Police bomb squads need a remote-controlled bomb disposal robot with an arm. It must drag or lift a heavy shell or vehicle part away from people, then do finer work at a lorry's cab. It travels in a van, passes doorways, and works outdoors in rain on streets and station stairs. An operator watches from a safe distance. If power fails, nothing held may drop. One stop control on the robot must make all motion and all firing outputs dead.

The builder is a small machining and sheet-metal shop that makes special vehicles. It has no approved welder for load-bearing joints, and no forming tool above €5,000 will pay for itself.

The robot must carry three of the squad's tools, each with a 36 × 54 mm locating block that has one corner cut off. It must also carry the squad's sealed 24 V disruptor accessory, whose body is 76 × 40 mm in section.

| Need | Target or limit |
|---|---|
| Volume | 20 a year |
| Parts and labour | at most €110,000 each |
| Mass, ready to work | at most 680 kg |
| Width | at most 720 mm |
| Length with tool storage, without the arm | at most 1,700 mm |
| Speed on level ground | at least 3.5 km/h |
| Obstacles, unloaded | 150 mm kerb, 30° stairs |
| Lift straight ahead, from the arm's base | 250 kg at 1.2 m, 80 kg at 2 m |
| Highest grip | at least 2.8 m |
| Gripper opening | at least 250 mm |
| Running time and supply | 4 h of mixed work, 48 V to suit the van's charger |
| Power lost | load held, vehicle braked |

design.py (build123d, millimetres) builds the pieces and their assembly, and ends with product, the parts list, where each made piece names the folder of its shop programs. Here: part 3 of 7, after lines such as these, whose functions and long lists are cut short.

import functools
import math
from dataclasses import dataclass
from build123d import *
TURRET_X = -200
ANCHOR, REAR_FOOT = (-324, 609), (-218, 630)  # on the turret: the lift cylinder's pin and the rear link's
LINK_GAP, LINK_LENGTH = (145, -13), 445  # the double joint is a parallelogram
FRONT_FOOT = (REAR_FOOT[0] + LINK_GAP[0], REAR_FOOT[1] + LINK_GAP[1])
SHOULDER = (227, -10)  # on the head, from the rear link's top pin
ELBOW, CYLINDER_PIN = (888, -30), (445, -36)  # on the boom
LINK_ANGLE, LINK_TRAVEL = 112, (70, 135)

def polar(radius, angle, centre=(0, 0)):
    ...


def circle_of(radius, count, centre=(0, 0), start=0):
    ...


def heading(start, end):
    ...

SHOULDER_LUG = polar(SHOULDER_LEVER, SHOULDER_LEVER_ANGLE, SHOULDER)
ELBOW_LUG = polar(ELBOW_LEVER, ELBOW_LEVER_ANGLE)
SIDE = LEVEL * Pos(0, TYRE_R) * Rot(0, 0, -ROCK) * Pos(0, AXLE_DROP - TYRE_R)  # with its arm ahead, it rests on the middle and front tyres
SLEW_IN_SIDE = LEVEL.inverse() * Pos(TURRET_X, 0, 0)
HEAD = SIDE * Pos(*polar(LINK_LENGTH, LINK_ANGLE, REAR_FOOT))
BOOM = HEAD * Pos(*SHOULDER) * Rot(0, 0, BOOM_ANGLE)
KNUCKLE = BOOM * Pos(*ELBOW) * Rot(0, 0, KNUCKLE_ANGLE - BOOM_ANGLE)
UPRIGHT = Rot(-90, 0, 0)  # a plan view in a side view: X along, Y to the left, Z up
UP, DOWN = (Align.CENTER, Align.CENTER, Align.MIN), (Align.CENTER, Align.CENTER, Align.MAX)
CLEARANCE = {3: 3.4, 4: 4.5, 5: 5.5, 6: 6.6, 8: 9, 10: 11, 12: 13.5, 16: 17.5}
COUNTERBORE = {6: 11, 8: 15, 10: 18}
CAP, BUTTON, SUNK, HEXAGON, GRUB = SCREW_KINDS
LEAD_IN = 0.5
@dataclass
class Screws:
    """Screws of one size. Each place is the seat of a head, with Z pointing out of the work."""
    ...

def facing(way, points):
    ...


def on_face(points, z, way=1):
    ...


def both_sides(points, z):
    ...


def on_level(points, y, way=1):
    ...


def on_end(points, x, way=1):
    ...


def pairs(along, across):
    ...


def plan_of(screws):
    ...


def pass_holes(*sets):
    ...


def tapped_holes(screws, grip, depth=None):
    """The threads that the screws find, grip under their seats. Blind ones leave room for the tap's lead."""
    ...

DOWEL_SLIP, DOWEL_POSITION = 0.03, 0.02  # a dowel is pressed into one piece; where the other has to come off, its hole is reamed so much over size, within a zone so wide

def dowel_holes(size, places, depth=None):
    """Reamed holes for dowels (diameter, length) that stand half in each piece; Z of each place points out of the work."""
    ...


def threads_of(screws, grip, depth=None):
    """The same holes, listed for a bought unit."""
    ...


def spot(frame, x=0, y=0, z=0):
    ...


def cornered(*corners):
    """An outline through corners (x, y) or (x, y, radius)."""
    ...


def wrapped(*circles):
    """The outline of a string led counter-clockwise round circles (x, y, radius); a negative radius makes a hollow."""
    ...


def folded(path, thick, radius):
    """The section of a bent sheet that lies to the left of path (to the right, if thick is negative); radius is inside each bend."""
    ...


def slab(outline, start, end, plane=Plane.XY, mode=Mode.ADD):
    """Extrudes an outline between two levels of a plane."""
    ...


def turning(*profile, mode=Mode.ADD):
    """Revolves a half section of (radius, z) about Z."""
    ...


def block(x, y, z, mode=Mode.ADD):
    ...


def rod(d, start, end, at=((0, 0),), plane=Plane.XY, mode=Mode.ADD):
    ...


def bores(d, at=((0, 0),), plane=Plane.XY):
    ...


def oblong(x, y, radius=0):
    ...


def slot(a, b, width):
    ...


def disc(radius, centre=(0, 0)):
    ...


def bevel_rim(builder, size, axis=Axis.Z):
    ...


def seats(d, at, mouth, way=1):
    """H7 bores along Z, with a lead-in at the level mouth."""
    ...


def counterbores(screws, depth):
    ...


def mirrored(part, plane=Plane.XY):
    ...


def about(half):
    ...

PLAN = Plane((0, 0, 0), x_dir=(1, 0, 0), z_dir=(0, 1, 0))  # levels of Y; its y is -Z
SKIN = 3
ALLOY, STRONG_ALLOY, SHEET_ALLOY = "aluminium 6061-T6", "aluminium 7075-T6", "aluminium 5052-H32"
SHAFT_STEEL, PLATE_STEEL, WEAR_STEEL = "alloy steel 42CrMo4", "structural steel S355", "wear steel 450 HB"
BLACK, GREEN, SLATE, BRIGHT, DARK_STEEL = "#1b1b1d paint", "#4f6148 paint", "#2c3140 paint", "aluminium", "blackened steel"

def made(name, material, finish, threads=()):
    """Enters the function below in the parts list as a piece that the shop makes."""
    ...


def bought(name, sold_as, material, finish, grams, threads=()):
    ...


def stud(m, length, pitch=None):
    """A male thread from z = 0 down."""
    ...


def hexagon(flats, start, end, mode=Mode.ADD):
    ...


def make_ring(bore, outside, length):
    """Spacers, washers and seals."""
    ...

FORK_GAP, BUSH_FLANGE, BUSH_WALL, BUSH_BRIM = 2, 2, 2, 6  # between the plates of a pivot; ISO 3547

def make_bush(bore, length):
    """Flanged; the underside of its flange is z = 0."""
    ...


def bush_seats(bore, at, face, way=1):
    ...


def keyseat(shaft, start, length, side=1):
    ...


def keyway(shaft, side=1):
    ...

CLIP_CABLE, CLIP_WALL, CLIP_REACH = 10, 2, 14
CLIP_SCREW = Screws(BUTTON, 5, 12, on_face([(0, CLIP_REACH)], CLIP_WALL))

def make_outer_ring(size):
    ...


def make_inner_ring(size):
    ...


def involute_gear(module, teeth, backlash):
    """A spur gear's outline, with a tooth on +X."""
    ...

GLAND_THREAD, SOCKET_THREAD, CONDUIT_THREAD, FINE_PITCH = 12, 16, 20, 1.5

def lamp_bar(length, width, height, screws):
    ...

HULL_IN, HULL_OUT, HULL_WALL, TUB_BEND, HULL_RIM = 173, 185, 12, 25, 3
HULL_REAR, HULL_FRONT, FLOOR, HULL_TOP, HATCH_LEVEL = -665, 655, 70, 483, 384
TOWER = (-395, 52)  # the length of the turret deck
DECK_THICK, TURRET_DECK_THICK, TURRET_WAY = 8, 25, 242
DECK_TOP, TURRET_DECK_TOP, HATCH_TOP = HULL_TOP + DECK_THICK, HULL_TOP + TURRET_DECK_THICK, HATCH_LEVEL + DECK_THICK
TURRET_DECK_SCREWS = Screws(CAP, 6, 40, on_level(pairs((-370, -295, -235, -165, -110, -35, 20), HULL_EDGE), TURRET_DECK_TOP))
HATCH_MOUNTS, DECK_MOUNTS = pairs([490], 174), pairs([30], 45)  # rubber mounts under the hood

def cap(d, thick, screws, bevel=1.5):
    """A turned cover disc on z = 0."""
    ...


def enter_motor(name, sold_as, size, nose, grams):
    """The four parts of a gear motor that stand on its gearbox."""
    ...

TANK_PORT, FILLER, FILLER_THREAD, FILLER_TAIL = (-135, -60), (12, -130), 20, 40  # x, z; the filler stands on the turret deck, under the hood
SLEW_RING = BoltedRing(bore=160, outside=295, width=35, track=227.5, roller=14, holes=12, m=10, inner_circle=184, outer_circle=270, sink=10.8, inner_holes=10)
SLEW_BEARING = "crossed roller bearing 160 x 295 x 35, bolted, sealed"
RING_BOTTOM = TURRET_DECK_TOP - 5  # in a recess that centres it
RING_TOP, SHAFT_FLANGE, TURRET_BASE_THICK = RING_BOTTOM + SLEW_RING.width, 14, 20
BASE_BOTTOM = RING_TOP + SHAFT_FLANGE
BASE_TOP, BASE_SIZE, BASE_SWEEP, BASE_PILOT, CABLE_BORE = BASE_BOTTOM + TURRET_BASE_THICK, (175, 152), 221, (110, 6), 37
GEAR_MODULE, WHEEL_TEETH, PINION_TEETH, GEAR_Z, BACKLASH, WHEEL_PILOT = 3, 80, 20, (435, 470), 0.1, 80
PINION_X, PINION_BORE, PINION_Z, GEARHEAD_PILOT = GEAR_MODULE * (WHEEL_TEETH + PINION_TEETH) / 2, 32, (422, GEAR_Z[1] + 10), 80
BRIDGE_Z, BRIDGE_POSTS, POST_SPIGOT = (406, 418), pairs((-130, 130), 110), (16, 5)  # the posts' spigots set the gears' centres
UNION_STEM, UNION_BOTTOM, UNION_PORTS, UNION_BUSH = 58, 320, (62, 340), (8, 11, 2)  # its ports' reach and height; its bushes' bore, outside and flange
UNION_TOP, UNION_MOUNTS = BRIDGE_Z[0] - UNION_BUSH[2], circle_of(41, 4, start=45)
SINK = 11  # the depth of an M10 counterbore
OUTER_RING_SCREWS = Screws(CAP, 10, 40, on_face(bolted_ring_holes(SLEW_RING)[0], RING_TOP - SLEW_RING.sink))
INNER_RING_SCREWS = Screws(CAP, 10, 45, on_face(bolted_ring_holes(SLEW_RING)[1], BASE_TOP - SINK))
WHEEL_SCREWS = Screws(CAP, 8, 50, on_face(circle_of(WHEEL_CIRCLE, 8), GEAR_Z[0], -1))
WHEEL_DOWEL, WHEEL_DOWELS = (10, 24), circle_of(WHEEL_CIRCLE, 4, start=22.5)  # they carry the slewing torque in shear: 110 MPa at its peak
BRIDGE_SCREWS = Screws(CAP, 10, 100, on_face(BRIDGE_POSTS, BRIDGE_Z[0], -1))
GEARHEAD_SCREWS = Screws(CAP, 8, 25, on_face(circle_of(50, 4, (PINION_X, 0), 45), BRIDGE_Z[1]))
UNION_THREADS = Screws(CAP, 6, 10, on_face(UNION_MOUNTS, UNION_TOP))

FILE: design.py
STEM_SCREWS = Screws(CAP, 5, 25, on_face(pairs([0], 24.5), BASE_TOP))
LEAD_LANES, LEAD_CLIP_X = (70, 98), (-100, 30)  # clips under the bridge hold the turret motor's two leads high above the chains
BRIDGE_CLIPS = on_face([(x, y) for x in LEAD_CLIP_X for y in LEAD_LANES], BRIDGE_Z[0], -1)
# The pinion runs between two bearings: a journal on its end turns in a needle bearing in the deck, which takes three fifths of the tooth force (15 kN at its peak)
NEEDLE_BEARING, JOURNAL_FLANGE, JOURNAL_SEAT = (25, 32, 16), (42, 2), 490
NEEDLE_SEAT = NEEDLE_BEARING[1] - 0.04  # R6, as a drawn cup needs in aluminium
JOURNAL_D, JOURNAL_PILOT, GRINDING_RELIEF = NEEDLE_BEARING[0] - 0.01, PINION_BORE - 0.02, (1.3, 0.3)
JOURNAL_Z = (GEAR_Z[1], PINION_Z[1], PINION_Z[1] + JOURNAL_FLANGE[1], HULL_TOP + NEEDLE_BEARING[2] - 1)  # its pilot's end, both faces of its flange, and its top
PINION_SCREW = Screws(CAP, 8, 40, on_face([(0, 0)], JOURNAL_SEAT))
OUTPUT_END = GEAR_Z[1] - 1
CHEEK_Z, LUG_Z, CHEEK_HALF = (128, 148), (31, 51), 162
CHEEK_SCREWS = Screws(CAP, 10, 30, on_face(pairs((-150, -70, 10, 70, 150), sum(CHEEK_Z) / 2), BASE_BOTTOM + SINK, -1))
LUG_SCREWS = Screws(CAP, 10, 30, on_face(pairs((-150, -102), sum(LUG_Z) / 2), BASE_BOTTOM + SINK, -1))
FOOT_DOWEL, CHEEK_DOWELS, LUG_DOWELS = (10, 24), pairs((-110, 110), sum(CHEEK_Z) / 2), pairs([-126], sum(LUG_Z) / 2)  # with the milled feet, they bring the bores in line
PIN, BIG_PIN, PIN_PLAY, PIN_CAP = 30, 40, 0.08, (62, 6)  # the pins' chrome takes 0.03 of the play
PIN_SHORT = 0.4  # a pin ends so far inside rolled plate, so that its caps seat on a thin one too
PIN_CAP_SCREWS = Screws(SUNK, 4, 12, on_face(circle_of(25, 6), PIN_CAP[1]))
TURRET_PINS = (ANCHOR, REAR_FOOT, FRONT_FOOT)
CHEEK_BEVEL = 5


@made("Turret deck", ALLOY, BLACK)
def make_turret_deck():
    with BuildPart() as deck:
        slab(oblong([x - TURRET_X for x in TOWER], about(HULL_OUT)), HULL_TOP, TURRET_DECK_TOP)
        bores(TURRET_WAY)
        rod(SLEW_RING.outside + 0.18, RING_BOTTOM, TURRET_DECK_TOP, mode=Mode.SUBTRACT)
        rod(POST_SPIGOT[0], HULL_TOP, HULL_TOP + POST_SPIGOT[1] + 1, BRIDGE_POSTS, mode=Mode.SUBTRACT)
        rod(NEEDLE_SEAT, HULL_TOP, HULL_TOP + NEEDLE_BEARING[2], [(PINION_X, 0)], mode=Mode.SUBTRACT)
        with Locations((PINION_X, 0, HULL_TOP)):
            Cone(NEEDLE_SEAT / 2 + LEAD_IN, NEEDLE_SEAT / 2, LEAD_IN, align=UP, mode=Mode.SUBTRACT)
        bores(FILLER_THREAD, [(FILLER[0] - TURRET_X, -FILLER[1])])
        pass_holes(TURRET_DECK_SCREWS.at(SLEW_IN_SIDE.inverse()))
        bores(10, plan_of(OUTER_RING_SCREWS))
        bores(BRIDGE_SCREWS.m, BRIDGE_POSTS)
        bores(6, [(x - TURRET_X, y) for x, y in DECK_MOUNTS])
    return deck.part


@bought("Slewing ring outer", SLEW_BEARING, "bearing steel 100Cr6", "ground steel", 6546)
def make_slewing_ring_outer():
    return make_outer_ring(SLEW_RING)


@bought("Slewing ring inner", SLEW_BEARING, "bearing steel 100Cr6", "ground steel", 4854, threads_of(INNER_RING_SCREWS.at(Pos(0, 0, -RING_BOTTOM)), BASE_TOP - SINK - RING_TOP, SLEW_RING.width))
def make_slewing_ring_inner():
    return make_inner_ring(SLEW_RING)


@made("Turret shaft", "steel C45", DARK_STEEL)
def make_turret_shaft():
    low, ring, top, bore = WHEEL_PILOT / 2 - 0.02, SLEW_RING.bore / 2 - 0.02, BASE_PILOT[0] / 2 - 0.08, UNION_STEM / 2 + 1
    with BuildPart() as shaft:
        turning((bore, GEAR_Z[1] - 10), (low - 1, GEAR_Z[1] - 10), (low, GEAR_Z[1] - 9), (low, GEAR_Z[1]), (60, GEAR_Z[1]), (60, RING_TOP - 10), (ring - 1, RING_TOP - 10), (ring, RING_TOP - 9), (ring, RING_TOP),
                (102, RING_TOP), (102, BASE_BOTTOM), (top, BASE_BOTTOM), (top, BASE_BOTTOM + 4), (top - 1, BASE_BOTTOM + 5), (bore, BASE_BOTTOM + 5))
        pass_holes(INNER_RING_SCREWS)
        tapped_holes(WHEEL_SCREWS, GEAR_Z[1] - GEAR_Z[0])
        dowel_holes(WHEEL_DOWEL, on_face(WHEEL_DOWELS, GEAR_Z[1], -1))
    return shaft.part


def gear_blank(teeth):
    return disc(GEAR_MODULE * (teeth + 2) / 2)


@made("Turret wheel", SHAFT_STEEL, "steel")
def make_turret_wheel(outline=None, grinding=0):
    with BuildPart() as wheel:
        slab(outline or involute_gear(GEAR_MODULE, WHEEL_TEETH, BACKLASH), *GEAR_Z)
        seats(WHEEL_PILOT - grinding, [(0, 0)], GEAR_Z[1])
        pass_holes(WHEEL_SCREWS)
        bores(WHEEL_DOWEL[0], WHEEL_DOWELS)
    return wheel.part


@made("Turret pinion", SHAFT_STEEL, "steel")
def make_turret_pinion(outline=None, grinding=0):
    with BuildPart() as pinion:
        slab(outline or involute_gear(GEAR_MODULE, PINION_TEETH, BACKLASH), *PINION_Z)
        seats(PINION_BORE - grinding, [(0, 0)], PINION_Z[0], -1)
        keyway(PINION_BORE)
        keyway(PINION_BORE, -1)
    return pinion.part


@made("Pinion journal", "case-hardening steel 16MnCr5", "ground steel")
def make_pinion_journal(grinding=0):
    """It is centred in the pinion's bore, and its screw clamps the pinion to the gearbox's shaft."""
    pilot, r, flange = (JOURNAL_PILOT + grinding) / 2, (JOURNAL_D + grinding) / 2, JOURNAL_FLANGE[0] / 2
    (low, face, back, top), bevel, hollow = JOURNAL_Z, 1 + grinding / 2, COUNTERBORE[PINION_SCREW.m] / 2
    wide, deep = GRINDING_RELIEF[0], GRINDING_RELIEF[1] + grinding / 2
    with BuildPart() as journal:
        turning((0, low), (pilot - bevel, low), (pilot, low + bevel), (pilot, face - wide), (pilot - deep, face - wide), (pilot - deep, face), (flange, face),
                (flange, back), (r - deep, back), (r - deep, back + wide), (r, back + wide), (r, top - bevel), (r - bevel, top), (hollow, top), (hollow, JOURNAL_SEAT, 0.6), (0, JOURNAL_SEAT))
        pass_holes(PINION_SCREW)
    return journal.part


bought("Needle bearing", "drawn cup needle roller bearing HK2516, {} x {} x {}, C0 24 kN".format(*NEEDLE_BEARING), "bearing steel 100Cr6", "ground steel", 27)(functools.partial(make_ring, *NEEDLE_BEARING))


@made("Turret bridge", ALLOY, BRIGHT)
def make_turret_bridge():
    with BuildPart() as bridge:
        slab(wrapped((-130, -110, 16), (130, -110, 16), (PINION_X, 0, 64), (130, 110, 16), (-130, 110, 16)), *BRIDGE_Z)
        bores(UNION_STEM + 4)
        bores(GEARHEAD_PILOT, [(PINION_X, 0)])
        rod(POST_SPIGOT[0], BRIDGE_Z[1] - POST_SPIGOT[1] - 1, BRIDGE_Z[1], BRIDGE_POSTS, mode=Mode.SUBTRACT)
        bores(UNION_BUSH[1], UNION_MOUNTS)
        pass_holes(GEARHEAD_SCREWS)
        tapped_holes(CLIP_SCREW.at(*BRIDGE_CLIPS), CLIP_WALL, BRIDGE_Z[1] - BRIDGE_Z[0])
        bores(CLEARANCE[BRIDGE_SCREWS.m], BRIDGE_POSTS)
    return bridge.part


@made("Bridge post", ALLOY, BRIGHT)
def make_bridge_post():
    bore, r, spigot, high = CLEARANCE[BRIDGE_SCREWS.m] / 2, POST_SPIGOT[0] / 2 - 0.015, POST_SPIGOT[1], HULL_TOP - BRIDGE_Z[1]
    end = [(15, 0), (r, 0), (r, LEAD_IN - spigot), (r - LEAD_IN, -spigot), (bore, -spigot)]
    with BuildPart() as post:
        turning(*end[::-1], *[(radius, high - z) for radius, z in end])
    return post.part


TURRET_RATIO, TURRET_MOTOR, GEARHEAD_LENGTH = 256, (80, 70), 120
TURRET_UNIT = f"planetary gearbox {TURRET_RATIO} to 1, size 115, 450 N m, 6.5 kN radial, with brushless motor 48 V 400 W, spring brake 24 V and encoder"
GEARHEAD_END = BRIDGE_Z[0] - GEARHEAD_LENGTH
TURRET_MOTOR_PLACE = Pos(PINION_X, 0, GEARHEAD_END) * Rot(180, 0, 0)
PINION_KEY = (PINION_Z[0] + 4, 36)  # two, opposite each other


@bought("Turret reducer", TURRET_UNIT, "alloy steel", "steel", 7200, threads_of(GEARHEAD_SCREWS.at(Pos(-PINION_X, 0)), 12))
def make_turret_reducer():
    with BuildPart() as case:
        top = BRIDGE_Z[0] + 4
        turning((0, GEARHEAD_END), (57.5, GEARHEAD_END), (57.5, BRIDGE_Z[0]), (GEARHEAD_PILOT / 2 - 0.02, BRIDGE_Z[0]), (GEARHEAD_PILOT / 2 - 0.02, top - 1), (GEARHEAD_PILOT / 2 - 1, top), (0, top))
        bores(40.1)
        tapped_holes(GEARHEAD_SCREWS.at(Pos(-PINION_X, 0)), 12)
    return case.part


@bought("Turret reducer output", TURRET_UNIT, "alloy steel", "steel", 1300, threads_of(PINION_SCREW, JOURNAL_SEAT - OUTPUT_END))
def make_turret_reducer_output():
    with BuildPart() as shaft:
        rod(40, GEARHEAD_END + 30.1, PINION_Z[0])
        rod(PINION_BORE - 0.02, PINION_Z[0], OUTPUT_END)
        keyseat(PINION_BORE, *PINION_KEY)
        keyseat(PINION_BORE, *PINION_KEY, -1)
        tapped_holes(PINION_SCREW, JOURNAL_SEAT - OUTPUT_END)
    return shaft.part


enter_motor("Turret", TURRET_UNIT, TURRET_MOTOR, 30, 2300)
TURRET_UNION = "rotary union, 2 oil ports 210 bar, with slip ring on flying leads (48 V 10 A, three ways 24 V 10 A, CAN, Gigabit Ethernet) and absolute encoder"
STEM_TOP, PORT_THREAD, PORT_DEPTH = BASE_BOTTOM + BASE_PILOT[1], 10, 10
STEM_PORTS = on_face([(x, -4) for x in about(7.5)], STEM_TOP)


def oil_ports(places):
    tapped_holes(Screws(CAP, PORT_THREAD, PORT_DEPTH, places), 0, PORT_DEPTH)


def port_threads(places):
    return [{**thread, "pitch": 1} for thread in threads_of(Screws(CAP, PORT_THREAD, PORT_DEPTH, places), 0, PORT_DEPTH)]


@bought("Turret union", TURRET_UNION, "aluminium", "aluminium", 2300, threads_of(UNION_THREADS, 0))
def make_turret_union():
    """It is centred by its stem; rubber bushes in the bridge only keep it from turning."""
    with BuildPart() as union:
        rod(96, UNION_BOTTOM, UNION_TOP)
        rod(19, *about(UNION_PORTS[0]), [(0, UNION_PORTS[1])], Plane.XZ)  # two G1/4 hose fittings
        rod(UNION_STEM + 0.1, UNION_BOTTOM + 10, UNION_TOP, mode=Mode.SUBTRACT)
        rod(19, UNION_BOTTOM - 12, UNION_BOTTOM, [(22, 0)])  # a keyed socket
        tapped_holes(UNION_THREADS, 0)
    return union.part


@bought("Union bush", "flanged rubber bush 8 x 11 x 16, NBR", "rubber NBR", "black rubber", 1)
def make_union_bush():
    bore, outside, flange = UNION_BUSH
    with BuildPart() as bush:
        rod(outside, UNION_TOP - BRIDGE_Z[1], 0)
        rod(outside + 4, 0, flange)
        bores(bore)
    return bush.part


@bought("Turret union stem", TURRET_UNION, "steel", "steel", 2400, threads_of(STEM_SCREWS, BASE_TOP - STEM_TOP) + port_threads(STEM_PORTS))
def make_turret_union_stem():
    with BuildPart() as stem:
        rod(UNION_STEM, UNION_BOTTOM + 10.1, STEM_TOP)
        tapped_holes(STEM_SCREWS, BASE_TOP - STEM_TOP)
        oil_ports(STEM_PORTS)
    return stem.part


def turret_base_outline():
    return oblong(about(BASE_SIZE[0]), about(BASE_SIZE[1])) & disc(BASE_SWEEP)


@made("Turret base", STRONG_ALLOY, BLACK)
def make_turret_base():
    with BuildPart() as base:
        slab(turret_base_outline(), BASE_BOTTOM, BASE_TOP)
        rod(BASE_PILOT[0], BASE_BOTTOM, STEM_TOP, mode=Mode.SUBTRACT)
        bores(CABLE_BORE)
        bores(FOOT_DOWEL[0], CHEEK_DOWELS + LUG_DOWELS)
        pass_holes(INNER_RING_SCREWS, CHEEK_SCREWS, LUG_SCREWS, STEM_SCREWS)
        for screws in (INNER_RING_SCREWS, CHEEK_SCREWS, LUG_SCREWS):
            counterbores(screws, SINK)
    return base.part

@bought("Cable bush", f"flanged cable bush for a {CABLE_BORE} mm hole, {CABLE_BORE - 4} inside", "PA6", "black plastic", 4)
def make_cable_bush():
    r = CABLE_BORE / 2 + 0.04
    with BuildPart() as bush:
        turning((r - 2, STEM_TOP - BASE_TOP), (r, STEM_TOP - BASE_TOP), (r, 0), (r + 1.5, 0), (r + 1.5, 2), (r - 2, 2, 1.5))
    return bush.part


def cap_threads(at, face, depth):
    tapped_holes(PIN_CAP_SCREWS.at(*on_face(at, face)), PIN_CAP[1], depth)


@made("Right turret cheek", STRONG_ALLOY, BLACK)
def make_right_turret_cheek():
    rear, front = TURRET_X - CHEEK_HALF, TURRET_X + CHEEK_HALF
    with BuildPart() as cheek:
        slab(wrapped((rear, BASE_TOP), (front, BASE_TOP), (*FRONT_FOOT, 37), (*REAR_FOOT, 37), (*ANCHOR, 37)), *CHEEK_Z)
        bevel_rim(cheek, CHEEK_BEVEL - 1)
        seats(PIN, TURRET_PINS, CHEEK_Z[1])
        cap_threads(TURRET_PINS, CHEEK_Z[1], 9)
        tapped_holes(CHEEK_SCREWS.at(SLEW_IN_SIDE).right, TURRET_BASE_THICK - SINK)
        dowel_holes(FOOT_DOWEL, on_level([(TURRET_X + x, z) for x, z in CHEEK_DOWELS if z > 0], BASE_TOP, -1))
    return cheek.part


@made("Left turret cheek", STRONG_ALLOY, BLACK)
def make_left_turret_cheek():
    return mirrored(make_right_turret_cheek())


@made("Cylinder lug", STRONG_ALLOY, BLACK)
def make_cylinder_lug():
    with BuildPart() as lug:
        slab(wrapped((TURRET_X - CHEEK_HALF, BASE_TOP), (TURRET_X - 92, BASE_TOP), (*ANCHOR, 30)), *LUG_Z)
        seats(PIN, [ANCHOR], LUG_Z[1])
        tapped_holes(LUG_SCREWS.at(SLEW_IN_SIDE).right, TURRET_BASE_THICK - SINK)
        dowel_holes(FOOT_DOWEL, on_level([(TURRET_X + x, z) for x, z in LUG_DOWELS if z > 0], BASE_TOP, -1))
    return lug.part


@made("Pin cap", ALLOY, "dark grey paint")
def make_pin_cap():
    return cap(*PIN_CAP, PIN_CAP_SCREWS, 1)


def pin(d, half, bevel=1):
    r = d / 2
    with BuildPart() as bar:
        turning((0, -half), (r - bevel, -half), (r, bevel - half), (r, half - bevel), (r - bevel, half), (0, half))
    return bar.part


@made("Turret pin", SHAFT_STEEL, "ground steel")
def make_turret_pin():
    return pin(PIN - PIN_PLAY, CHEEK_Z[1] - PIN_SHORT)


for name, bore, length in (("Bush", PIN, 20), ("Elbow bush", BIG_PIN, 20), ("Shoulder bush", BIG_PIN, 12)):
    bought(name, f"flanged bush {bore} x {bore + 4} x {length}, flange {BUSH_FLANGE} thick, PTFE lined", "steel", "bronze", 2 * length)(functools.partial(make_bush, bore, length))
EYE_BUSHES = {"Eye bush": (PIN, 50), "Large eye bush": (BIG_PIN, 50), "Fork bush": (BIG_PIN, 20)}  # in the cylinders' eyes
for name, (bore, length) in EYE_BUSHES.items():
    bought(name, f"plain bush ISO 3547 {bore} x {bore + 4} x {length}, PTFE lined", "steel", "bronze", bore * length // 20)(functools.partial(make_ring, bore + 0.04, bore + 2 * BUSH_WALL, length))


# ---------------------------------------------------------------- Hydraulic cylinders and valves

EYE_HALF, PISTON, PORT_BLOCK = LUG_Z[0] - FORK_GAP, 35, (60, 14, 36)


@dataclass
class Ram:
    """A cylinder, pinned at base on one link and at eye on the next; both are points of a frame."""
    name: str
    bore: int
    rod: int
    closed: int
    stroke: int
    base_pin: int
    frame: Location
    base: tuple
    eye: tuple
    grams: tuple
    fork: bool = False
    ports: int = 1  # 1: to the left of the line from base to eye

    @property
    def length(self):
        return math.dist(self.base, self.eye)

    @property
    def place(self):
        return self.frame * Pos(*self.base) * Rot(0, 0, heading(self.base, self.eye)) * Rot(90 - 90 * self.ports, 0, 0)

    @property
    def neck(self):
        return 52 if self.fork else self.base_pin / 2 + 16

    @property
    def tube(self):
        return self.bore + (12 if self.bore > 60 else 10)


def ram_barrel(ram):
    """Along X from its base pin. The block on it holds the load-holding valves and the position sensor's socket."""
    eye, floor, (long, high, wide) = ram.base_pin / 2 + 12, ram.neck + 10, PORT_BLOCK
    with BuildPart() as barrel:
        slab(wrapped((0, 0, eye), (ram.neck, -22), (ram.neck, 22)), *about(LUG_Z[1] if ram.fork else EYE_HALF))
        if ram.fork:
            block((-eye, eye + 4), about(eye), about(EYE_HALF + 1), Mode.SUBTRACT)
        rod(ram.tube, ram.neck, ram.closed - 42, plane=Plane.YZ)
        block((floor, floor + long), (0, ram.tube / 2 + high), about(wide / 2))
        rod(ram.bore, floor, floor + PISTON + ram.stroke, plane=Plane.YZ, mode=Mode.SUBTRACT)
        rod(ram.rod + 0.1, floor, ram.closed, plane=Plane.YZ, mode=Mode.SUBTRACT)
        bores(ram.base_pin + 2 * BUSH_WALL)
    return barrel.part


def ram_rod(ram):
    """Along X, up to its eye at the origin."""
    tail = ram.neck + 10 - ram.closed
    with BuildPart() as piston_rod:
        rod(ram.bore - 0.1, tail, tail + PISTON, plane=Plane.YZ)
        rod(ram.rod, tail, -PIN / 2, plane=Plane.YZ)
        rod(PIN + 24, *about(EYE_HALF))
        bores(PIN + 2 * BUSH_WALL)
    return piston_rod.part


def seen_from(frame, other, point):
    return tuple(spot(frame.inverse() * other, *point)[:2])


RAMS = {ram.name: ram for ram in (
    Ram("Lift", 50, 30, 390, 125, PIN, SIDE, ANCHOR, polar(LINK_LENGTH, LINK_ANGLE, REAR_FOOT), (4200, 2900), ports=-1),
    Ram("Shoulder", 70, 40, 370, 147, BIG_PIN, BOOM, CYLINDER_PIN, seen_from(BOOM, HEAD, SHOULDER_LUG), (6200, 4300), ports=-1),
    Ram("Elbow", 70, 35, 357, 175, BIG_PIN, BOOM, CYLINDER_PIN, seen_from(BOOM, KNUCKLE, ELBOW_LUG), (6300, 3600), fork=True))}
for ram in RAMS.values():
    sold_as = f"hydraulic cylinder {ram.bore}/{ram.rod} x {ram.stroke}, 180 bar, with load-holding valves, position sensor and CAN pressure sensors"
    bought(f"{ram.name} barrel", sold_as, "steel", BLACK, ram.grams[0])(functools.partial(ram_barrel, ram))
    bought(f"{ram.name} rod", sold_as, "steel, hard chromed", "chrome", ram.grams[1])(functools.partial(ram_rod, ram))

MANIFOLD_SIZE, VALVE_PITCH, GALLERY = (118, 44, 66), 40, 5
# The standard four-way cavity SAE 08-4: its 3/4-16 UNF thread, the seat of its O-ring (diameter, depth, angle), then each step's diameter and depth.
# A 20 degree taper leads each seal into its step, and a seal passes no cross hole of its own diameter
VALVE_THREAD, VALVE_THREAD_PITCH, VALVE_THREAD_DEPTH, VALVE_SEAT, SEAL_LEAD = 19.05, 25.4 / 16, 14, (20.6, 2.5, 15), 20
CAVITY = ((17.5, 19), (15.875, 33.3), (14.288, 47.5), (12.7, 58))
VALVE_X = [k * VALVE_PITCH for k in (-1, 0, 1)]
VALVES = on_face([(x, 0) for x in VALVE_X], MANIFOLD_SIZE[2])
# From the cavity's nose up: port 1 is return, 2 an actuator's line, 3 pressure, 4 its other line. One coil joins 3 to 4 and 2 to 1, the other 3 to 2 and 4 to 1
RETURN_LEVEL, A_LEVEL, PRESSURE_LEVEL, B_LEVEL = 9.5, 22, 36, 50


def manifold_ports(x, *levels):
    return [Pos(x, MANIFOLD_SIZE[1] / 2, z) * UPRIGHT for z in levels]


WORK_PORTS = [manifold_ports(x, A_LEVEL, B_LEVEL) for x in VALVE_X]
ONWARD_PORTS, FEED_PORTS = (manifold_ports(x, PRESSURE_LEVEL, RETURN_LEVEL) for x in about(VALVE_PITCH / 2))
PLUG_THREAD, PLUG_LENGTH, PLUG_DEPTH, PLUG_PROUD = 8, 8, 10.2, 1  # pressure and return are drilled right through, and plugged at both ends
GALLERY_ENDS = [place for end in (-1, 1) for place in on_end([(0, PRESSURE_LEVEL), (0, RETURN_LEVEL)], end * MANIFOLD_SIZE[0] / 2, end)]
MANIFOLD_SCREWS = Screws(SUNK, 6, 55, [place for x in about(VALVE_PITCH / 2) for place in manifold_ports(x, 57)])


def cavity_tapers():
    """The O-ring's seat and the seals' lead-ins, each as (diameter at its top, depth of its top, length, angle)."""
    d, deep, angle = VALVE_SEAT
    return [(d, 0, deep, angle)] + [(wide, depth, (wide - narrow) / 2 / math.tan(math.radians(SEAL_LEAD)), SEAL_LEAD) for (wide, depth), (narrow, _) in zip(CAVITY, CAVITY[1:])]


@made("Manifold", ALLOY, BRIGHT)
def make_manifold(tapered=True):
    long, wide, high = MANIFOLD_SIZE
    nose, floor = CAVITY[-1]
    with BuildPart() as manifold:
        block(about(long / 2), about(wide / 2), (0, high))
        with Locations(*VALVES):
            for d, depth in ((VALVE_THREAD, VALVE_THREAD_DEPTH), *CAVITY):
                Cylinder(d / 2, depth, align=DOWN, mode=Mode.SUBTRACT)
            with Locations((0, 0, -floor)):
                Cone(0.1, nose / 2, 0.3 * (nose - 0.2), align=DOWN, mode=Mode.SUBTRACT)
            for d, depth, length, angle in cavity_tapers() if tapered else ():
                with Locations((0, 0, -depth)):
                    Cone(d / 2 - length * math.tan(math.radians(angle)), d / 2, length, align=DOWN, mode=Mode.SUBTRACT)
        for places, holes in ((sum(WORK_PORTS, FEED_PORTS + ONWARD_PORTS), ((PORT_THREAD, PORT_DEPTH), (GALLERY, wide / 2))), (GALLERY_ENDS, ((PLUG_THREAD, PLUG_DEPTH), (GALLERY, long / 2)))):
            with Locations(*places):
                for d, depth in holes:
                    Cylinder(d / 2, depth, align=DOWN, mode=Mode.SUBTRACT)
        pass_holes(MANIFOLD_SCREWS)
    return manifold.part


VALVE_HEIGHT, COIL_D, COILS = 100, 36, ((10, 48), (50, 88))


@bought("Valve", "proportional 4/3 cartridge valve for cavity SAE 08-4, pressure on port 3, both lines to return at centre, with its seals, 210 bar, 6 l/min, two coils 24 V 0.8 A on flying leads",
        "steel", "black plastic", 560, stud(VALVE_THREAD, 12, VALVE_THREAD_PITCH))
def make_valve():
    """Each O-ring with its back-up rings is one land"""
    seat, deep, angle = VALVE_SEAT
    with BuildPart() as valve:
        rod(9, -CAVITY[2][1] - 3, 0)  # the oil passes round it between the lands
        for (_, mouth), (d, _) in zip(CAVITY, CAVITY[1:]):
            rod(d, -mouth - 6.2, -mouth - 2.4)
        rod(VALVE_THREAD, -12, 0)
        turning((0, -deep), (seat / 2 - deep * math.tan(math.radians(angle)), -deep), (seat / 2, 0), (0, 0))
        hexagon(24, 0, 8)
        rod(13, 8, VALVE_HEIGHT)
        for ends in COILS:
            rod(COIL_D, *ends)
        hexagon(19, COILS[1][1], VALVE_HEIGHT - 4)
    return valve.part


# The hoses are thermoplastic, and bend to R25. The arm's are DN4, 8 outside. The wrist's six are DN3, 6 outside: their crimped stems, 8 across, pass the conduits beside a hose that is already in
LARGE_HOSE, SMALL_HOSE = "DN4 hose, 250 bar", "the 8 mm crimped stem of a DN3 hose, 250 bar"
FITTINGS = {"Hose fitting": (LARGE_HOSE, 4, 16), "Small hose fitting": (SMALL_HOSE, 3, 14)}  # what it takes, its bore and its height
ELBOWS, ELBOW_REACH = {"Hose elbow": (LARGE_HOSE, 4, 10), "Tall hose elbow": (LARGE_HOSE, 4, 22.5), "Small hose elbow": (SMALL_HOSE, 3, 10)}, 20


def hose_fitting(bore, high):
    with BuildPart() as fitting:
        rod(PORT_THREAD, -7, 0)
        hexagon(12, 0, 5)
        rod(11, 5, high)
        bores(bore)
    return fitting.part


def hose_elbow(bore, high):
    """It swivels on its stud; its mouth looks along +X."""
    with BuildPart() as elbow:
        turning((0, -7), (PORT_THREAD / 2, -7), (PORT_THREAD / 2, 0), (6, 0), (6, high + 6, 2), (0, high + 6))
        hexagon(12, 0, 4)
        rod(11, 0, ELBOW_REACH, [(0, high)], Plane.YZ)
        rod(bore, -7, high + bore, mode=Mode.SUBTRACT)
        rod(bore - 0.2, 0, ELBOW_REACH, [(0, high)], Plane.YZ, Mode.SUBTRACT)
    return elbow.part


for kind, shape, sizes in (("hose fitting", hose_fitting, FITTINGS), ("swivel hose elbow", hose_elbow, ELBOWS)):
    for name, (hose, bore, high) in sizes.items():
        bought(name, f"{kind} M10 x 1, {high} high, for {hose}", "steel", "zinc steel", round(high + 12 * (sizes is ELBOWS)), stud(PORT_THREAD, 7, 1))(functools.partial(shape, bore, high))


def fitted(place, ports, name, *turns):
    """A fitting on each port of a manifold that lies at place; an elbow is turned so far from the manifold's length."""
    return [(each, place * port * Rot(0, 0, turn)) for each, port, turn in zip([name] * 2 if isinstance(name, str) else name, ports, turns or (0, 0))]


@bought("Gallery plug", "taper screw plug DIN 906 M8 x 1, hexagon socket 4, set in sealant", "steel", "zinc steel", 2, stud(PLUG_THREAD, PLUG_LENGTH, 1))
def make_gallery_plug():
    with BuildPart() as plug:
        rod(PLUG_THREAD, -PLUG_LENGTH, 0)
        hexagon(4, -4, 0, Mode.SUBTRACT)
    return plug.part


@bought("Port plug", "collared plug M10 x 1 with seal, 250 bar", "steel", "zinc steel", 7, stud(PORT_THREAD, 7, 1))
def make_port_plug():
    with BuildPart() as plug:
        rod(PORT_THREAD, -7, 0)
        rod(14, 0, 3)
        hexagon(5, -2, 3, Mode.SUBTRACT)
    return plug.part


BOARD_THICK, BOARD_SPACER, DRIVER_SIZE, DRIVER_HOLES = 1.6, 5, (100, 46), pairs((-46, 46), 19)
DRIVER_SCREWS = Screws(CAP, 3, 12, on_face(DRIVER_HOLES, BOARD_SPACER + BOARD_THICK))


@made("Valve driver board", "FR4", "green")
def make_valve_driver_board():
    with BuildPart() as board:
        slab(oblong(about(DRIVER_SIZE[0] / 2), about(DRIVER_SIZE[1] / 2)), 0, BOARD_THICK)
        bores(3.2, DRIVER_HOLES)
    return board.part


DRIVER_BOX, BOX_WALL, BOX_ROOF, BOX_FLANGE, GASKET, GASKET_FITTED = (114, 60, 34), 4, 6, (138, 5), 1.5, 1.25
DRIVER_BOX_SCREWS = Screws(CAP, 4, 16, on_face(pairs((-63, 63), 22), GASKET_FITTED + BOX_FLANGE[1]))
DRIVER_PLUGS = BUS_PLUG, COIL_PLUG, SENSOR_PLUG = (-44, 0), (0, 18), (31, -18)
DRIVER_GLANDS = on_face(DRIVER_PLUGS, DRIVER_BOX[2])


def driver_footprint(low, high):
    slab(oblong(about(BOX_FLANGE[0] / 2), about(DRIVER_BOX[1] / 2), 4), low, high)
    bores(CLEARANCE[DRIVER_BOX_SCREWS.m], plan_of(DRIVER_BOX_SCREWS))


def driver_room():
    return oblong(about(DRIVER_BOX[0] / 2 - BOX_WALL), about(DRIVER_BOX[1] / 2 - BOX_WALL), 6.5)


@made("Driver box", ALLOY, BLACK)
def make_driver_box():
    """It seals a valve driver board against the plate that carries it."""
    long, wide, high = DRIVER_BOX
    with BuildPart() as box:
        driver_footprint(GASKET_FITTED, GASKET_FITTED + BOX_FLANGE[1])
        slab(oblong(about(long / 2), about(wide / 2), 6), GASKET_FITTED, high)
        slab(driver_room(), 0, high - BOX_ROOF, mode=Mode.SUBTRACT)
        bores(GLAND_THREAD, DRIVER_PLUGS)
    return box.part


@made("Driver gasket", "rubber NBR", "black rubber")
def make_driver_gasket():
    with BuildPart() as gasket:
        driver_footprint(0, GASKET)
        slab(driver_room(), 0, GASKET, mode=Mode.SUBTRACT)
    return gasket.part


def driver_threads(place):
    tapped_holes(DRIVER_SCREWS.at(place), BOARD_SPACER + BOARD_THICK)
    tapped_holes(DRIVER_BOX_SCREWS.at(place), GASKET_FITTED + BOX_FLANGE[1])


JUNCTION_SIZE = (100, 22, 16)
JUNCTION_SCREWS = Screws(CAP, 4, 20, on_face([(-30, 0), (30, 0)], JUNCTION_SIZE[2]))


def potted_box():
    long, wide, high = JUNCTION_SIZE
    with BuildPart() as box:
        slab(oblong(about(long / 2), about(wide / 2), 3), 0, high)
        pass_holes(JUNCTION_SCREWS)
    return box.part


bought("Junction box", "potted distribution box with Ethernet switch 24 V 2 W, IP67: trunk in and out (48 V 10 A, three ways 24 V 10 A, CAN, Ethernet) and four fused, keyed ports", "PBT", "black plastic", 70)(potted_box)
bought("Firing module", "potted EOD firing module 24 V, CAN, IP67: three isolated outputs, each shorted while it is unpowered and until the operator arms it", "PBT", "black plastic", 80)(potted_box)


@bought("Board spacer", "aluminium spacer 3.2 x 6 x 5", "aluminium", "aluminium", 0.3)
def make_board_spacer():
    return make_ring(3.2, 6, BOARD_SPACER)


# ---------------------------------------------------------------- Double joint: X runs from a link's foot to its top pin

LINK_Z, LINK_HALF, FOOT_R, WING, GUARD_THICK = (106, 126), 42, 34, 100, 8
GUARD_FACE, LINK_TOP = LINK_Z[1] + GUARD_THICK, (LINK_LENGTH, 0)
LINK_EDGE = (LINK_Z[0] + LINK_Z[1] - CHEEK_BEVEL) / 2
WEB_THICK = 15
REAR_WEB, FRONT_WEB = ((110, 300), (-35, WEB_THICK - 35)), ((60, 250), (32 - WEB_THICK, 32))
REAR_WEB_SCREWS, FRONT_WEB_SCREWS = (Screws(SUNK, 8, 40, both_sides([(x0 + 20 + 50 * k, sum(y) / 2) for k in range(4)], LINK_Z[1])) for (x0, _), y in (REAR_WEB, FRONT_WEB))
REAR_GUARD_SCREWS = Screws(SUNK, 6, 20, both_sides([(240, 76), (392, 68), (315, 8)], GUARD_FACE))
FRONT_GUARD_SCREWS = Screws(SUNK, 6, 20, both_sides([(310, 0), (380, 0)], GUARD_FACE))
BACK_COVER = (192, 408)
BACK_COVER_SCREWS = Screws(BUTTON, 5, 12, on_level(pairs((205, 300, 395), LINK_EDGE), WING + SKIN))
WORK_LAMP_SIZE, WORK_LAMP_X = (150, 30, 20), 250
WORK_LAMP_SCREWS = Screws(CAP, 5, 30, on_face([(-68, 0), (68, 0)], WORK_LAMP_SIZE[2]))
WORK_LAMPS = [Pos(WORK_LAMP_X, -LINK_HALF, side * LINK_EDGE) * Rot(90, 0, 0) for side in (1, -1)]
# The manifold lies on the right cheek, with its valves along the link and its ports toward the cylinder; of two elbows in line, the one behind is tall
LINK_MANIFOLD = Location(Plane((122, 40.5, LINK_Z[0] - MANIFOLD_SIZE[1] / 2), x_dir=(0, -1, 0), z_dir=(1, 0, 0)))
TALL_FIRST, TO_TOP, TO_FOOT = ("Tall hose elbow", "Hose elbow"), (-90, -90), (90, 90)
LINK_FITTINGS = {**{name: fitted(LINK_MANIFOLD, ports, TALL_FIRST, *TO_TOP) for name, ports in zip(("elbow", "shoulder", "lift"), WORK_PORTS)},
                 "feed": fitted(LINK_MANIFOLD, FEED_PORTS, TALL_FIRST, *TO_FOOT), "onward": fitted(LINK_MANIFOLD, ONWARD_PORTS, TALL_FIRST[::-1], *TO_TOP)}
LINK_JUNCTION, LINK_DRIVER = Pos(205, REAR_WEB[1][1], -72) * UPRIGHT, Pos(215, 56, -LINK_Z[0])
LINK_CLIPS = [LINK_JUNCTION * Pos(x, 0) * Rot(0, 0, 180) for x in (-86, 86)]  # they hold the harness on both sides of the junction box
LINK_POINTS = Screws(BUTTON, 5, 8, both_sides([(x, 30) for x in (124, 180, 236)], LINK_Z[1]))  # they close three fixing points


def rear_link_outline(inset=0):
    return wrapped((0, 0, FOOT_R - inset), (100, 20 - LINK_HALF, 20 - inset), (*LINK_TOP, LINK_HALF - inset), (406, WING - 14, 14 - inset), (128, WING - 14, 14 - inset))


def front_link_outline(inset=0):
    return wrapped((0, 0, FOOT_R - inset), (60, 20 - LINK_HALF, 20 - inset), (*LINK_TOP, LINK_HALF - inset), (60, LINK_HALF - 20, 20 - inset))


def link_cheek(outline, web_screws, guard_screws, edge_screws, edge_grip):
    with BuildPart() as cheek:
        slab(outline, *LINK_Z)
        bevel_rim(cheek, CHEEK_BEVEL)
        bush_seats(PIN, [(0, 0)], LINK_Z[1])
        seats(PIN, [LINK_TOP], LINK_Z[1])
        pass_holes(web_screws.right)
        tapped_holes(guard_screws.right, GUARD_THICK)
        tapped_holes(edge_screws.right, edge_grip)
    return cheek.part


def link_guard(outline, screws):
    with BuildPart() as guard:
        slab(outline, LINK_Z[1], GUARD_FACE)
        bevel_rim(guard, CHEEK_BEVEL - 1)
        bores(PIN + 1, [LINK_TOP])
        pass_holes(screws.right)
        cap_threads([LINK_TOP], GUARD_FACE, GUARD_THICK)
    return guard.part


def rear_link_cheek():
    with BuildPart() as cheek:
        add(link_cheek(rear_link_outline(), REAR_WEB_SCREWS, REAR_GUARD_SCREWS, BACK_COVER_SCREWS, SKIN))
        tapped_holes(LINK_POINTS.right, 0)
    return cheek.part


@made("Right rear link", STRONG_ALLOY, BLACK)
def make_right_rear_link():
    with BuildPart() as cheek:
        add(rear_link_cheek())
        tapped_holes(MANIFOLD_SCREWS.at(LINK_MANIFOLD), MANIFOLD_SIZE[1])
    return cheek.part


@made("Left rear link", STRONG_ALLOY, BLACK)
def make_left_rear_link():
    with BuildPart() as cheek:
        add(mirrored(rear_link_cheek()))
        driver_threads(LINK_DRIVER)
    return cheek.part


@made("Right front link", STRONG_ALLOY, BLACK)
def make_right_front_link():
    return link_cheek(front_link_outline(), FRONT_WEB_SCREWS, FRONT_GUARD_SCREWS, WORK_LAMP_SCREWS.at(*WORK_LAMPS), WORK_LAMP_SIZE[2])


@made("Left front link", STRONG_ALLOY, BLACK)
def make_left_front_link():
    return mirrored(make_right_front_link())


@made("Right rear guard", ALLOY, GREEN)
def make_right_rear_guard():
    return link_guard(rear_link_outline(CHEEK_BEVEL) & cornered((180, 110), (262, 27), (272, -60), (600, -60), (600, 110)), REAR_GUARD_SCREWS)


@made("Left rear guard", ALLOY, GREEN)
def make_left_rear_guard():
    return mirrored(make_right_rear_guard())


@made("Front guard", ALLOY, GREEN)
def make_front_guard():
    return link_guard(front_link_outline(CHEEK_BEVEL) & oblong((281, 600), about(60)), FRONT_GUARD_SCREWS)


@made("Rear link web", ALLOY, BLACK)
def make_rear_link_web():
    with BuildPart() as web:
        block(*REAR_WEB, about(LINK_Z[0]))
        tapped_holes(REAR_WEB_SCREWS, LINK_Z[1] - LINK_Z[0])
        tapped_holes(JUNCTION_SCREWS.at(LINK_JUNCTION), JUNCTION_SIZE[2])
        tapped_holes(CLIP_SCREW.at(*LINK_CLIPS), CLIP_WALL, WEB_THICK)
    return web.part


@made("Front link web", ALLOY, BLACK)
def make_front_link_web():
    with BuildPart() as web:
        block(*FRONT_WEB, about(LINK_Z[0]))
        tapped_holes(FRONT_WEB_SCREWS, LINK_Z[1] - LINK_Z[0])
    return web.part


@made("Link cover", SHEET_ALLOY, GREEN)
def make_link_cover():
    with BuildPart() as cover:
        slab(oblong(BACK_COVER, about(LINK_Z[1] - CHEEK_BEVEL), 4), WING, WING + SKIN, PLAN)
        for z in (-70, -45, 45, 70):
            slab(slot((BACK_COVER[0] + 30, z), (BACK_COVER[1] - 50, z), 9), WING, WING + SKIN, PLAN, Mode.SUBTRACT)
        pass_holes(BACK_COVER_SCREWS)
    return cover.part


@bought("Work lamp", "LED work lamp 24 V 12 W, 150 x 30", "aluminium", "black anodised", 160)
def make_work_lamp():
    return lamp_bar(*WORK_LAMP_SIZE, WORK_LAMP_SCREWS)


@made("Link pin", SHAFT_STEEL, "ground steel")
def make_link_pin():
    return pin(PIN - PIN_PLAY, GUARD_FACE - PIN_SHORT)


# ---------------------------------------------------------------- Head and cameras: the origin is the rear link's top pin

HEAD_Z, HEAD_LEVEL, HEAD_PLATE, HEAD_PINS = (65, LINK_Z[0] - FORK_GAP), 30, ((20, 172), 12), [(0, 0), LINK_GAP]
HEAD_TOP, HEAD_EDGE, SHOULDER_FACE = HEAD_LEVEL + HEAD_PLATE[1], sum(HEAD_Z) / 2, HEAD_Z[1] - PIN_CAP[1]
HEAD_SCREWS = Screws(SUNK, 8, 25, on_level(pairs((40, 112), sum(LUG_Z) / 2) + pairs((40, 112), HEAD_EDGE), HEAD_TOP))
# Each lever is dowelled and screwed to a pad on its cheek, so that the shoulder's moment reaches the link pins beside the links
HEAD_PAD, HEAD_DOWELS, HEAD_DOWEL, HEAD_DOWEL_HOLE = (20, 124), [(36, -14), (108, -18)], (16, 30), 16
PAD_SCREWS = Screws(SUNK, 10, 35, on_face([(60, 0), (84, -22)], LUG_Z[0], -1))
PLATE_DOWEL, PLATE_DOWELS = (8, 20), pairs((62, 160), 94)  # they keep the two halves' bores in line
ROD_PIN_GROOVE, LOCK_SCREW = (PIN - 3, 6.4), (6, 12)  # a set screw in each lever reaches into a groove of the rod's pin


def pin_lock(lug, angle):
    place = (*polar(ROD_PIN_GROOVE[0] / 2 + LOCK_SCREW[1], angle, lug), sum(LUG_Z) / 2)
    return Screws(GRUB, *LOCK_SCREW, facing((*polar(1, angle), 0), [place]))


def lock_thread(screw):
    tapped_holes(screw, -6, screw.length + 6)


SHOULDER_LOCK, ELBOW_LOCK = pin_lock(SHOULDER_LUG, 0), pin_lock(ELBOW_LUG, -130)
COWL_THICK, COWL_END = 2, 19
COWL_SCREWS = Screws(BUTTON, 4, 8, on_level(pairs([12], HEAD_EDGE), HEAD_LEVEL + COWL_THICK))
MAST_THICK, PAN_X, POST, POST_TOP, POST_BOTTOM, DOME = 8, 95, (123, 190), 240, -258, (135, 122)
MAST_TOP, DOME_PLATE = HEAD_TOP + MAST_THICK, 6
MAST_SCREWS = Screws(CAP, 6, 16, on_level([(x, z) for x in (62, 140) for z in (-63, 63)], MAST_TOP))
PAN = Pos(PAN_X, MAST_TOP) * UPRIGHT
PAN_SCREWS = Screws(SUNK, 5, 16, on_face(circle_of(34, 4, start=45), -MAST_THICK, -1))
PAN_CASE, DRUM_Z, DRUM_D, DRUM_FLOOR, DRUM_LID, TILT_LEVEL = (90, 50), (60, 198), 136, 6, 4, 135
DRUM_SCREWS = Screws(CAP, 4, 20, on_face(pairs((-41, 41), 27), DRUM_Z[0] + 2 * DRUM_FLOOR))
DRUM_LID_SCREWS = Screws(SUNK, 4, 12, on_face(pairs([0], 41), DRUM_Z[1] + DRUM_LID))
POST_SCREW = Screws(CAP, 10, 20, on_level([POST], POST_TOP + DOME_PLATE))
DOME_PLACE = Pos(DOME[0], POST_TOP, DOME[1]) * UPRIGHT
DOME_SCREWS = Screws(SUNK, 5, 16, on_face(circle_of(36, 3), DOME_PLATE))
POST_ROD, DRUM_WAY, DRUM_DRAINS = 48, 16, circle_of(57, 4)  # the way for the tilt drive's plug, and drains for rain


@made("Right head cheek", STRONG_ALLOY, BLACK)
def make_right_head_cheek():
    outline = wrapped((0, 0, HEAD_LEVEL), (*SHOULDER, 47), (194, HEAD_LEVEL + 20, -20))
    with BuildPart() as cheek:
        slab(outline, *HEAD_Z)
        slab(outline & oblong(HEAD_PAD, about(100)), LUG_Z[1], HEAD_Z[0])
        rod(HEAD_DOWEL[0], LUG_Z[1], LUG_Z[1] + HEAD_DOWEL_HOLE, HEAD_DOWELS, mode=Mode.SUBTRACT)
        tapped_holes(PAD_SCREWS, LUG_Z[1] - LUG_Z[0])
        rod(PIN_CAP[0] + 1, SHOULDER_FACE, HEAD_Z[1], [SHOULDER], mode=Mode.SUBTRACT)
        bush_seats(PIN, HEAD_PINS, HEAD_Z[1])
        seats(BIG_PIN, [SHOULDER], SHOULDER_FACE)
        cap_threads([SHOULDER], SHOULDER_FACE, 9)
        tapped_holes(HEAD_SCREWS.right, HEAD_PLATE[1])
        tapped_holes(COWL_SCREWS.right, COWL_THICK)
        dowel_holes(PLATE_DOWEL, on_level([(x, z) for x, z in PLATE_DOWELS if z > 0], HEAD_LEVEL))
    return cheek.part


@made("Left head cheek", STRONG_ALLOY, BLACK)
def make_left_head_cheek():
    return mirrored(make_right_head_cheek())


@made("Right shoulder lever", STRONG_ALLOY, BLACK)
def make_right_shoulder_lever():
    with BuildPart() as lever:
        slab(wrapped((0, 0, HEAD_LEVEL), (150, -112, -60), (*SHOULDER_LUG, 30), (*SHOULDER, HEAD_LEVEL - SHOULDER[1])), *LUG_Z)
        bush_seats(PIN, HEAD_PINS, LUG_Z[0], -1)
        seats(BIG_PIN, [SHOULDER], LUG_Z[1])
        seats(PIN, [SHOULDER_LUG], LUG_Z[1])
        rod(HEAD_DOWEL[0] + DOWEL_SLIP, LUG_Z[1] - HEAD_DOWEL_HOLE, LUG_Z[1], HEAD_DOWELS, mode=Mode.SUBTRACT)
        pass_holes(PAD_SCREWS)
        tapped_holes(HEAD_SCREWS.right, HEAD_PLATE[1])
        lock_thread(SHOULDER_LOCK)
    return lever.part


@made("Left shoulder lever", STRONG_ALLOY, BLACK)
def make_left_shoulder_lever():
    return mirrored(make_right_shoulder_lever())


@made("Head plate", ALLOY, BLACK)
def make_head_plate():
    with BuildPart() as plate:
        slab(oblong(HEAD_PLATE[0], about(HEAD_Z[1]), 3), HEAD_LEVEL, HEAD_TOP, PLAN)
        for z in (-24, -12, 12, 24, -53, 53, -74, 74):
            slab(slot((54 if abs(z) > 30 else 30, z), (98 if abs(z) > 30 else 162, z), 6), HEAD_TOP - 2, HEAD_TOP, PLAN, Mode.SUBTRACT)
        pass_holes(HEAD_SCREWS)
        tapped_holes(MAST_SCREWS, MAST_THICK, HEAD_PLATE[1])
        bores(PLATE_DOWEL[0], PLATE_DOWELS, PLAN)
        bores(14, [(PAN_X, 0)], PLAN)
    return plate.part


@made("Head cowl", SHEET_ALLOY, "#3a302c paint")
def make_head_cowl():
    with BuildPart() as cowl:
        slab(folded([(COWL_END, HEAD_LEVEL), (-HEAD_LEVEL, HEAD_LEVEL), (-HEAD_LEVEL, -10)], -COWL_THICK, HEAD_LEVEL), *about(HEAD_Z[1]))
        pass_holes(COWL_SCREWS)
    return cowl.part


@made("Shoulder pin", SHAFT_STEEL, "ground steel")
def make_shoulder_pin():
    return pin(BIG_PIN - PIN_PLAY, SHOULDER_FACE - 0.1)


@made("Rod pin", SHAFT_STEEL, "ground steel")
def make_rod_pin(grinding=0):
    d, wide = ROD_PIN_GROOVE
    with BuildPart() as bar:
        add(pin(PIN - PIN_PLAY + grinding, LUG_Z[1], 1 + grinding / 2))
        for z in about(sum(LUG_Z) / 2):
            turning((d / 2, z - wide / 2), (PIN, z - wide / 2), (PIN, z + wide / 2), (d / 2, z + wide / 2), mode=Mode.SUBTRACT)
    return bar.part


def in_plan(x, z, *rest):
    return x, -z, *rest


@made("Mast plate", ALLOY, BRIGHT)
def make_mast_plate():
    with BuildPart() as plate:
        slab(wrapped(*[in_plan(*c) for c in ((60, 63, 16), (*POST, 20), (142, 63, 16), (142, -63, 16), (60, -63, 16))]), HEAD_TOP, MAST_TOP, PLAN)
        slab(slot(in_plan(103, 95), in_plan(116, 150), 24), HEAD_TOP, MAST_TOP, PLAN, Mode.SUBTRACT)
        pass_holes(MAST_SCREWS, PAN_SCREWS.at(PAN))
        bores(14, [(PAN_X, 0)], PLAN)
        bores(CLEARANCE[10], [in_plan(*POST)], PLAN)
    return plate.part


def post(d, length, threads):
    with BuildPart() as bar:
        rod(d, 0, length)
        tapped_holes(Screws(CAP, 10, POST_ROD / 2, threads), 0)
    return bar.part


@made("Post sleeve", ALLOY, "white paint")
def make_post_sleeve():
    return post(28, HEAD_TOP - POST_BOTTOM, on_face([(0, 0)], 0, -1))


@made("Post", ALLOY, BLACK)
def make_post():
    return post(20, POST_TOP - MAST_TOP, on_face([(0, 0)], 0, -1) + on_face([(0, 0)], POST_TOP - MAST_TOP))


@made("Dome plate", ALLOY, BRIGHT)
def make_dome_plate():
    with BuildPart() as plate:
        slab(wrapped(in_plan(*DOME, 54), in_plan(*POST, 16)), POST_TOP, POST_TOP + DOME_PLATE, PLAN)
        pass_holes(POST_SCREW, DOME_SCREWS.at(DOME_PLACE))
    return plate.part


@bought("Dome camera", "pan and tilt dome camera, 96 across, IP66, 24 V, Ethernet", "PC", "black plastic", 650, threads_of(DOME_SCREWS, DOME_PLATE))
def make_dome_camera():
    with BuildPart() as dome:
        turning((0, 0), (48, 0), (48, -48), (46, -48), (46, -140, 45), (0, -140))
        tapped_holes(DOME_SCREWS, DOME_PLATE)
    return dome.part


PAN_UNIT = "servo actuator 24 V, 3 N m, 60 degrees a second, IP67, CAN, with slip ring (24 V 2 A, CAN, Ethernet), absolute encoder and an Ethernet port for a second camera, fed from the drive's own 24 V"
TILT_UNIT = "tilt servo actuator 24 V, 3 N m, 60 degrees a second, IP67, CAN, with zoom and wide-angle cameras on Ethernet"


@bought("Pan actuator", PAN_UNIT, "aluminium", "black anodised", 620, threads_of(PAN_SCREWS, MAST_THICK))
def make_pan_actuator():
    with BuildPart() as case:
        rod(PAN_CASE[0], 0, PAN_CASE[1])
        rod(40.1, 20, PAN_CASE[1], mode=Mode.SUBTRACT)
        tapped_holes(PAN_SCREWS, MAST_THICK)
    return case.part


@bought("Pan output", PAN_UNIT, "aluminium", "black anodised", 260, threads_of(DRUM_SCREWS, 2 * DRUM_FLOOR, 9.5))
def make_pan_output():
    with BuildPart() as flange:
        rod(40, 20.1, DRUM_Z[0])
        rod(106, PAN_CASE[1] + 0.5, DRUM_Z[0])
        bores(4, plan_of(DRUM_SCREWS))
    return flange.part


@made("Camera drum", "PA12", "black plastic")
def make_camera_drum():
    (low, high), r = DRUM_Z, DRUM_D / 2
    with BuildPart() as drum:
        turning((0, low), (r, low, 8), (r, low + 62), (r - 1.5, low + 63.5), (r, low + 65), (r, high), (r - 5, high), (r - 5, low + DRUM_FLOOR, 4), (0, low + DRUM_FLOOR))
        slab(oblong(about(30), (low + 20, high - 10), 12), 0, r, Plane.YZ, Mode.SUBTRACT)
        pass_holes(DRUM_SCREWS)
        bores(DRUM_WAY)
        rod(4, low, low + 2 * DRUM_FLOOR, DRUM_DRAINS, mode=Mode.SUBTRACT)
    return drum.part


@made("Drum lid", ALLOY, "#2a2c30 paint")
def make_drum_lid():
    return cap(DRUM_D + 2, DRUM_LID, DRUM_LID_SCREWS.at(Pos(0, 0, -DRUM_Z[1])))


@bought("Tilt drive", TILT_UNIT, "aluminium", "black anodised", 480, threads_of(DRUM_LID_SCREWS, DRUM_LID))
def make_tilt_drive():
    foot = DRUM_Z[0] + DRUM_FLOOR
    with BuildPart() as yoke:
        rod(108, foot, foot + DRUM_FLOOR)
        for side in (1, -1):
            block(about(22), sorted((side * 33, side * 49)), (foot, DRUM_Z[1]))
        rod(12.1, *about(45), [(0, TILT_LEVEL)], Plane.XZ, Mode.SUBTRACT)
        bores(DRUM_WAY)
        pass_holes(DRUM_SCREWS)
        tapped_holes(DRUM_LID_SCREWS, DRUM_LID)
    return yoke.part


@bought("Zoom camera", TILT_UNIT, "aluminium", "black anodised", 420)
def make_zoom_camera():
    with BuildPart() as camera:
        rod(68, *about(32.5), plane=Plane.XZ)
        rod(12, *about(44), plane=Plane.XZ)
        for d, y, reach in ((28, 7, 50), (14, -16, 37)):
            rod(d, 0, reach, [(y, 0)], Plane.YZ)
            rod(d - 5, reach - 4, reach, [(y, 0)], Plane.YZ, Mode.SUBTRACT)
    return camera.part


# ---------------------------------------------------------------- Boom: the origin is the shoulder

BOOM_Z, BOOM_TOP, BOOM_BOTTOM, ELBOW_R = (53, 63), 42, -113, 83
BOOM_EDGE, BOOM_FACE = sum(BOOM_Z) / 2, BOOM_Z[1] + SKIN
SPINE, SPINE_THICK, BELLY, BELLY_THICK, ROOF = (58, 800), 20, (150, 590), 4, 6
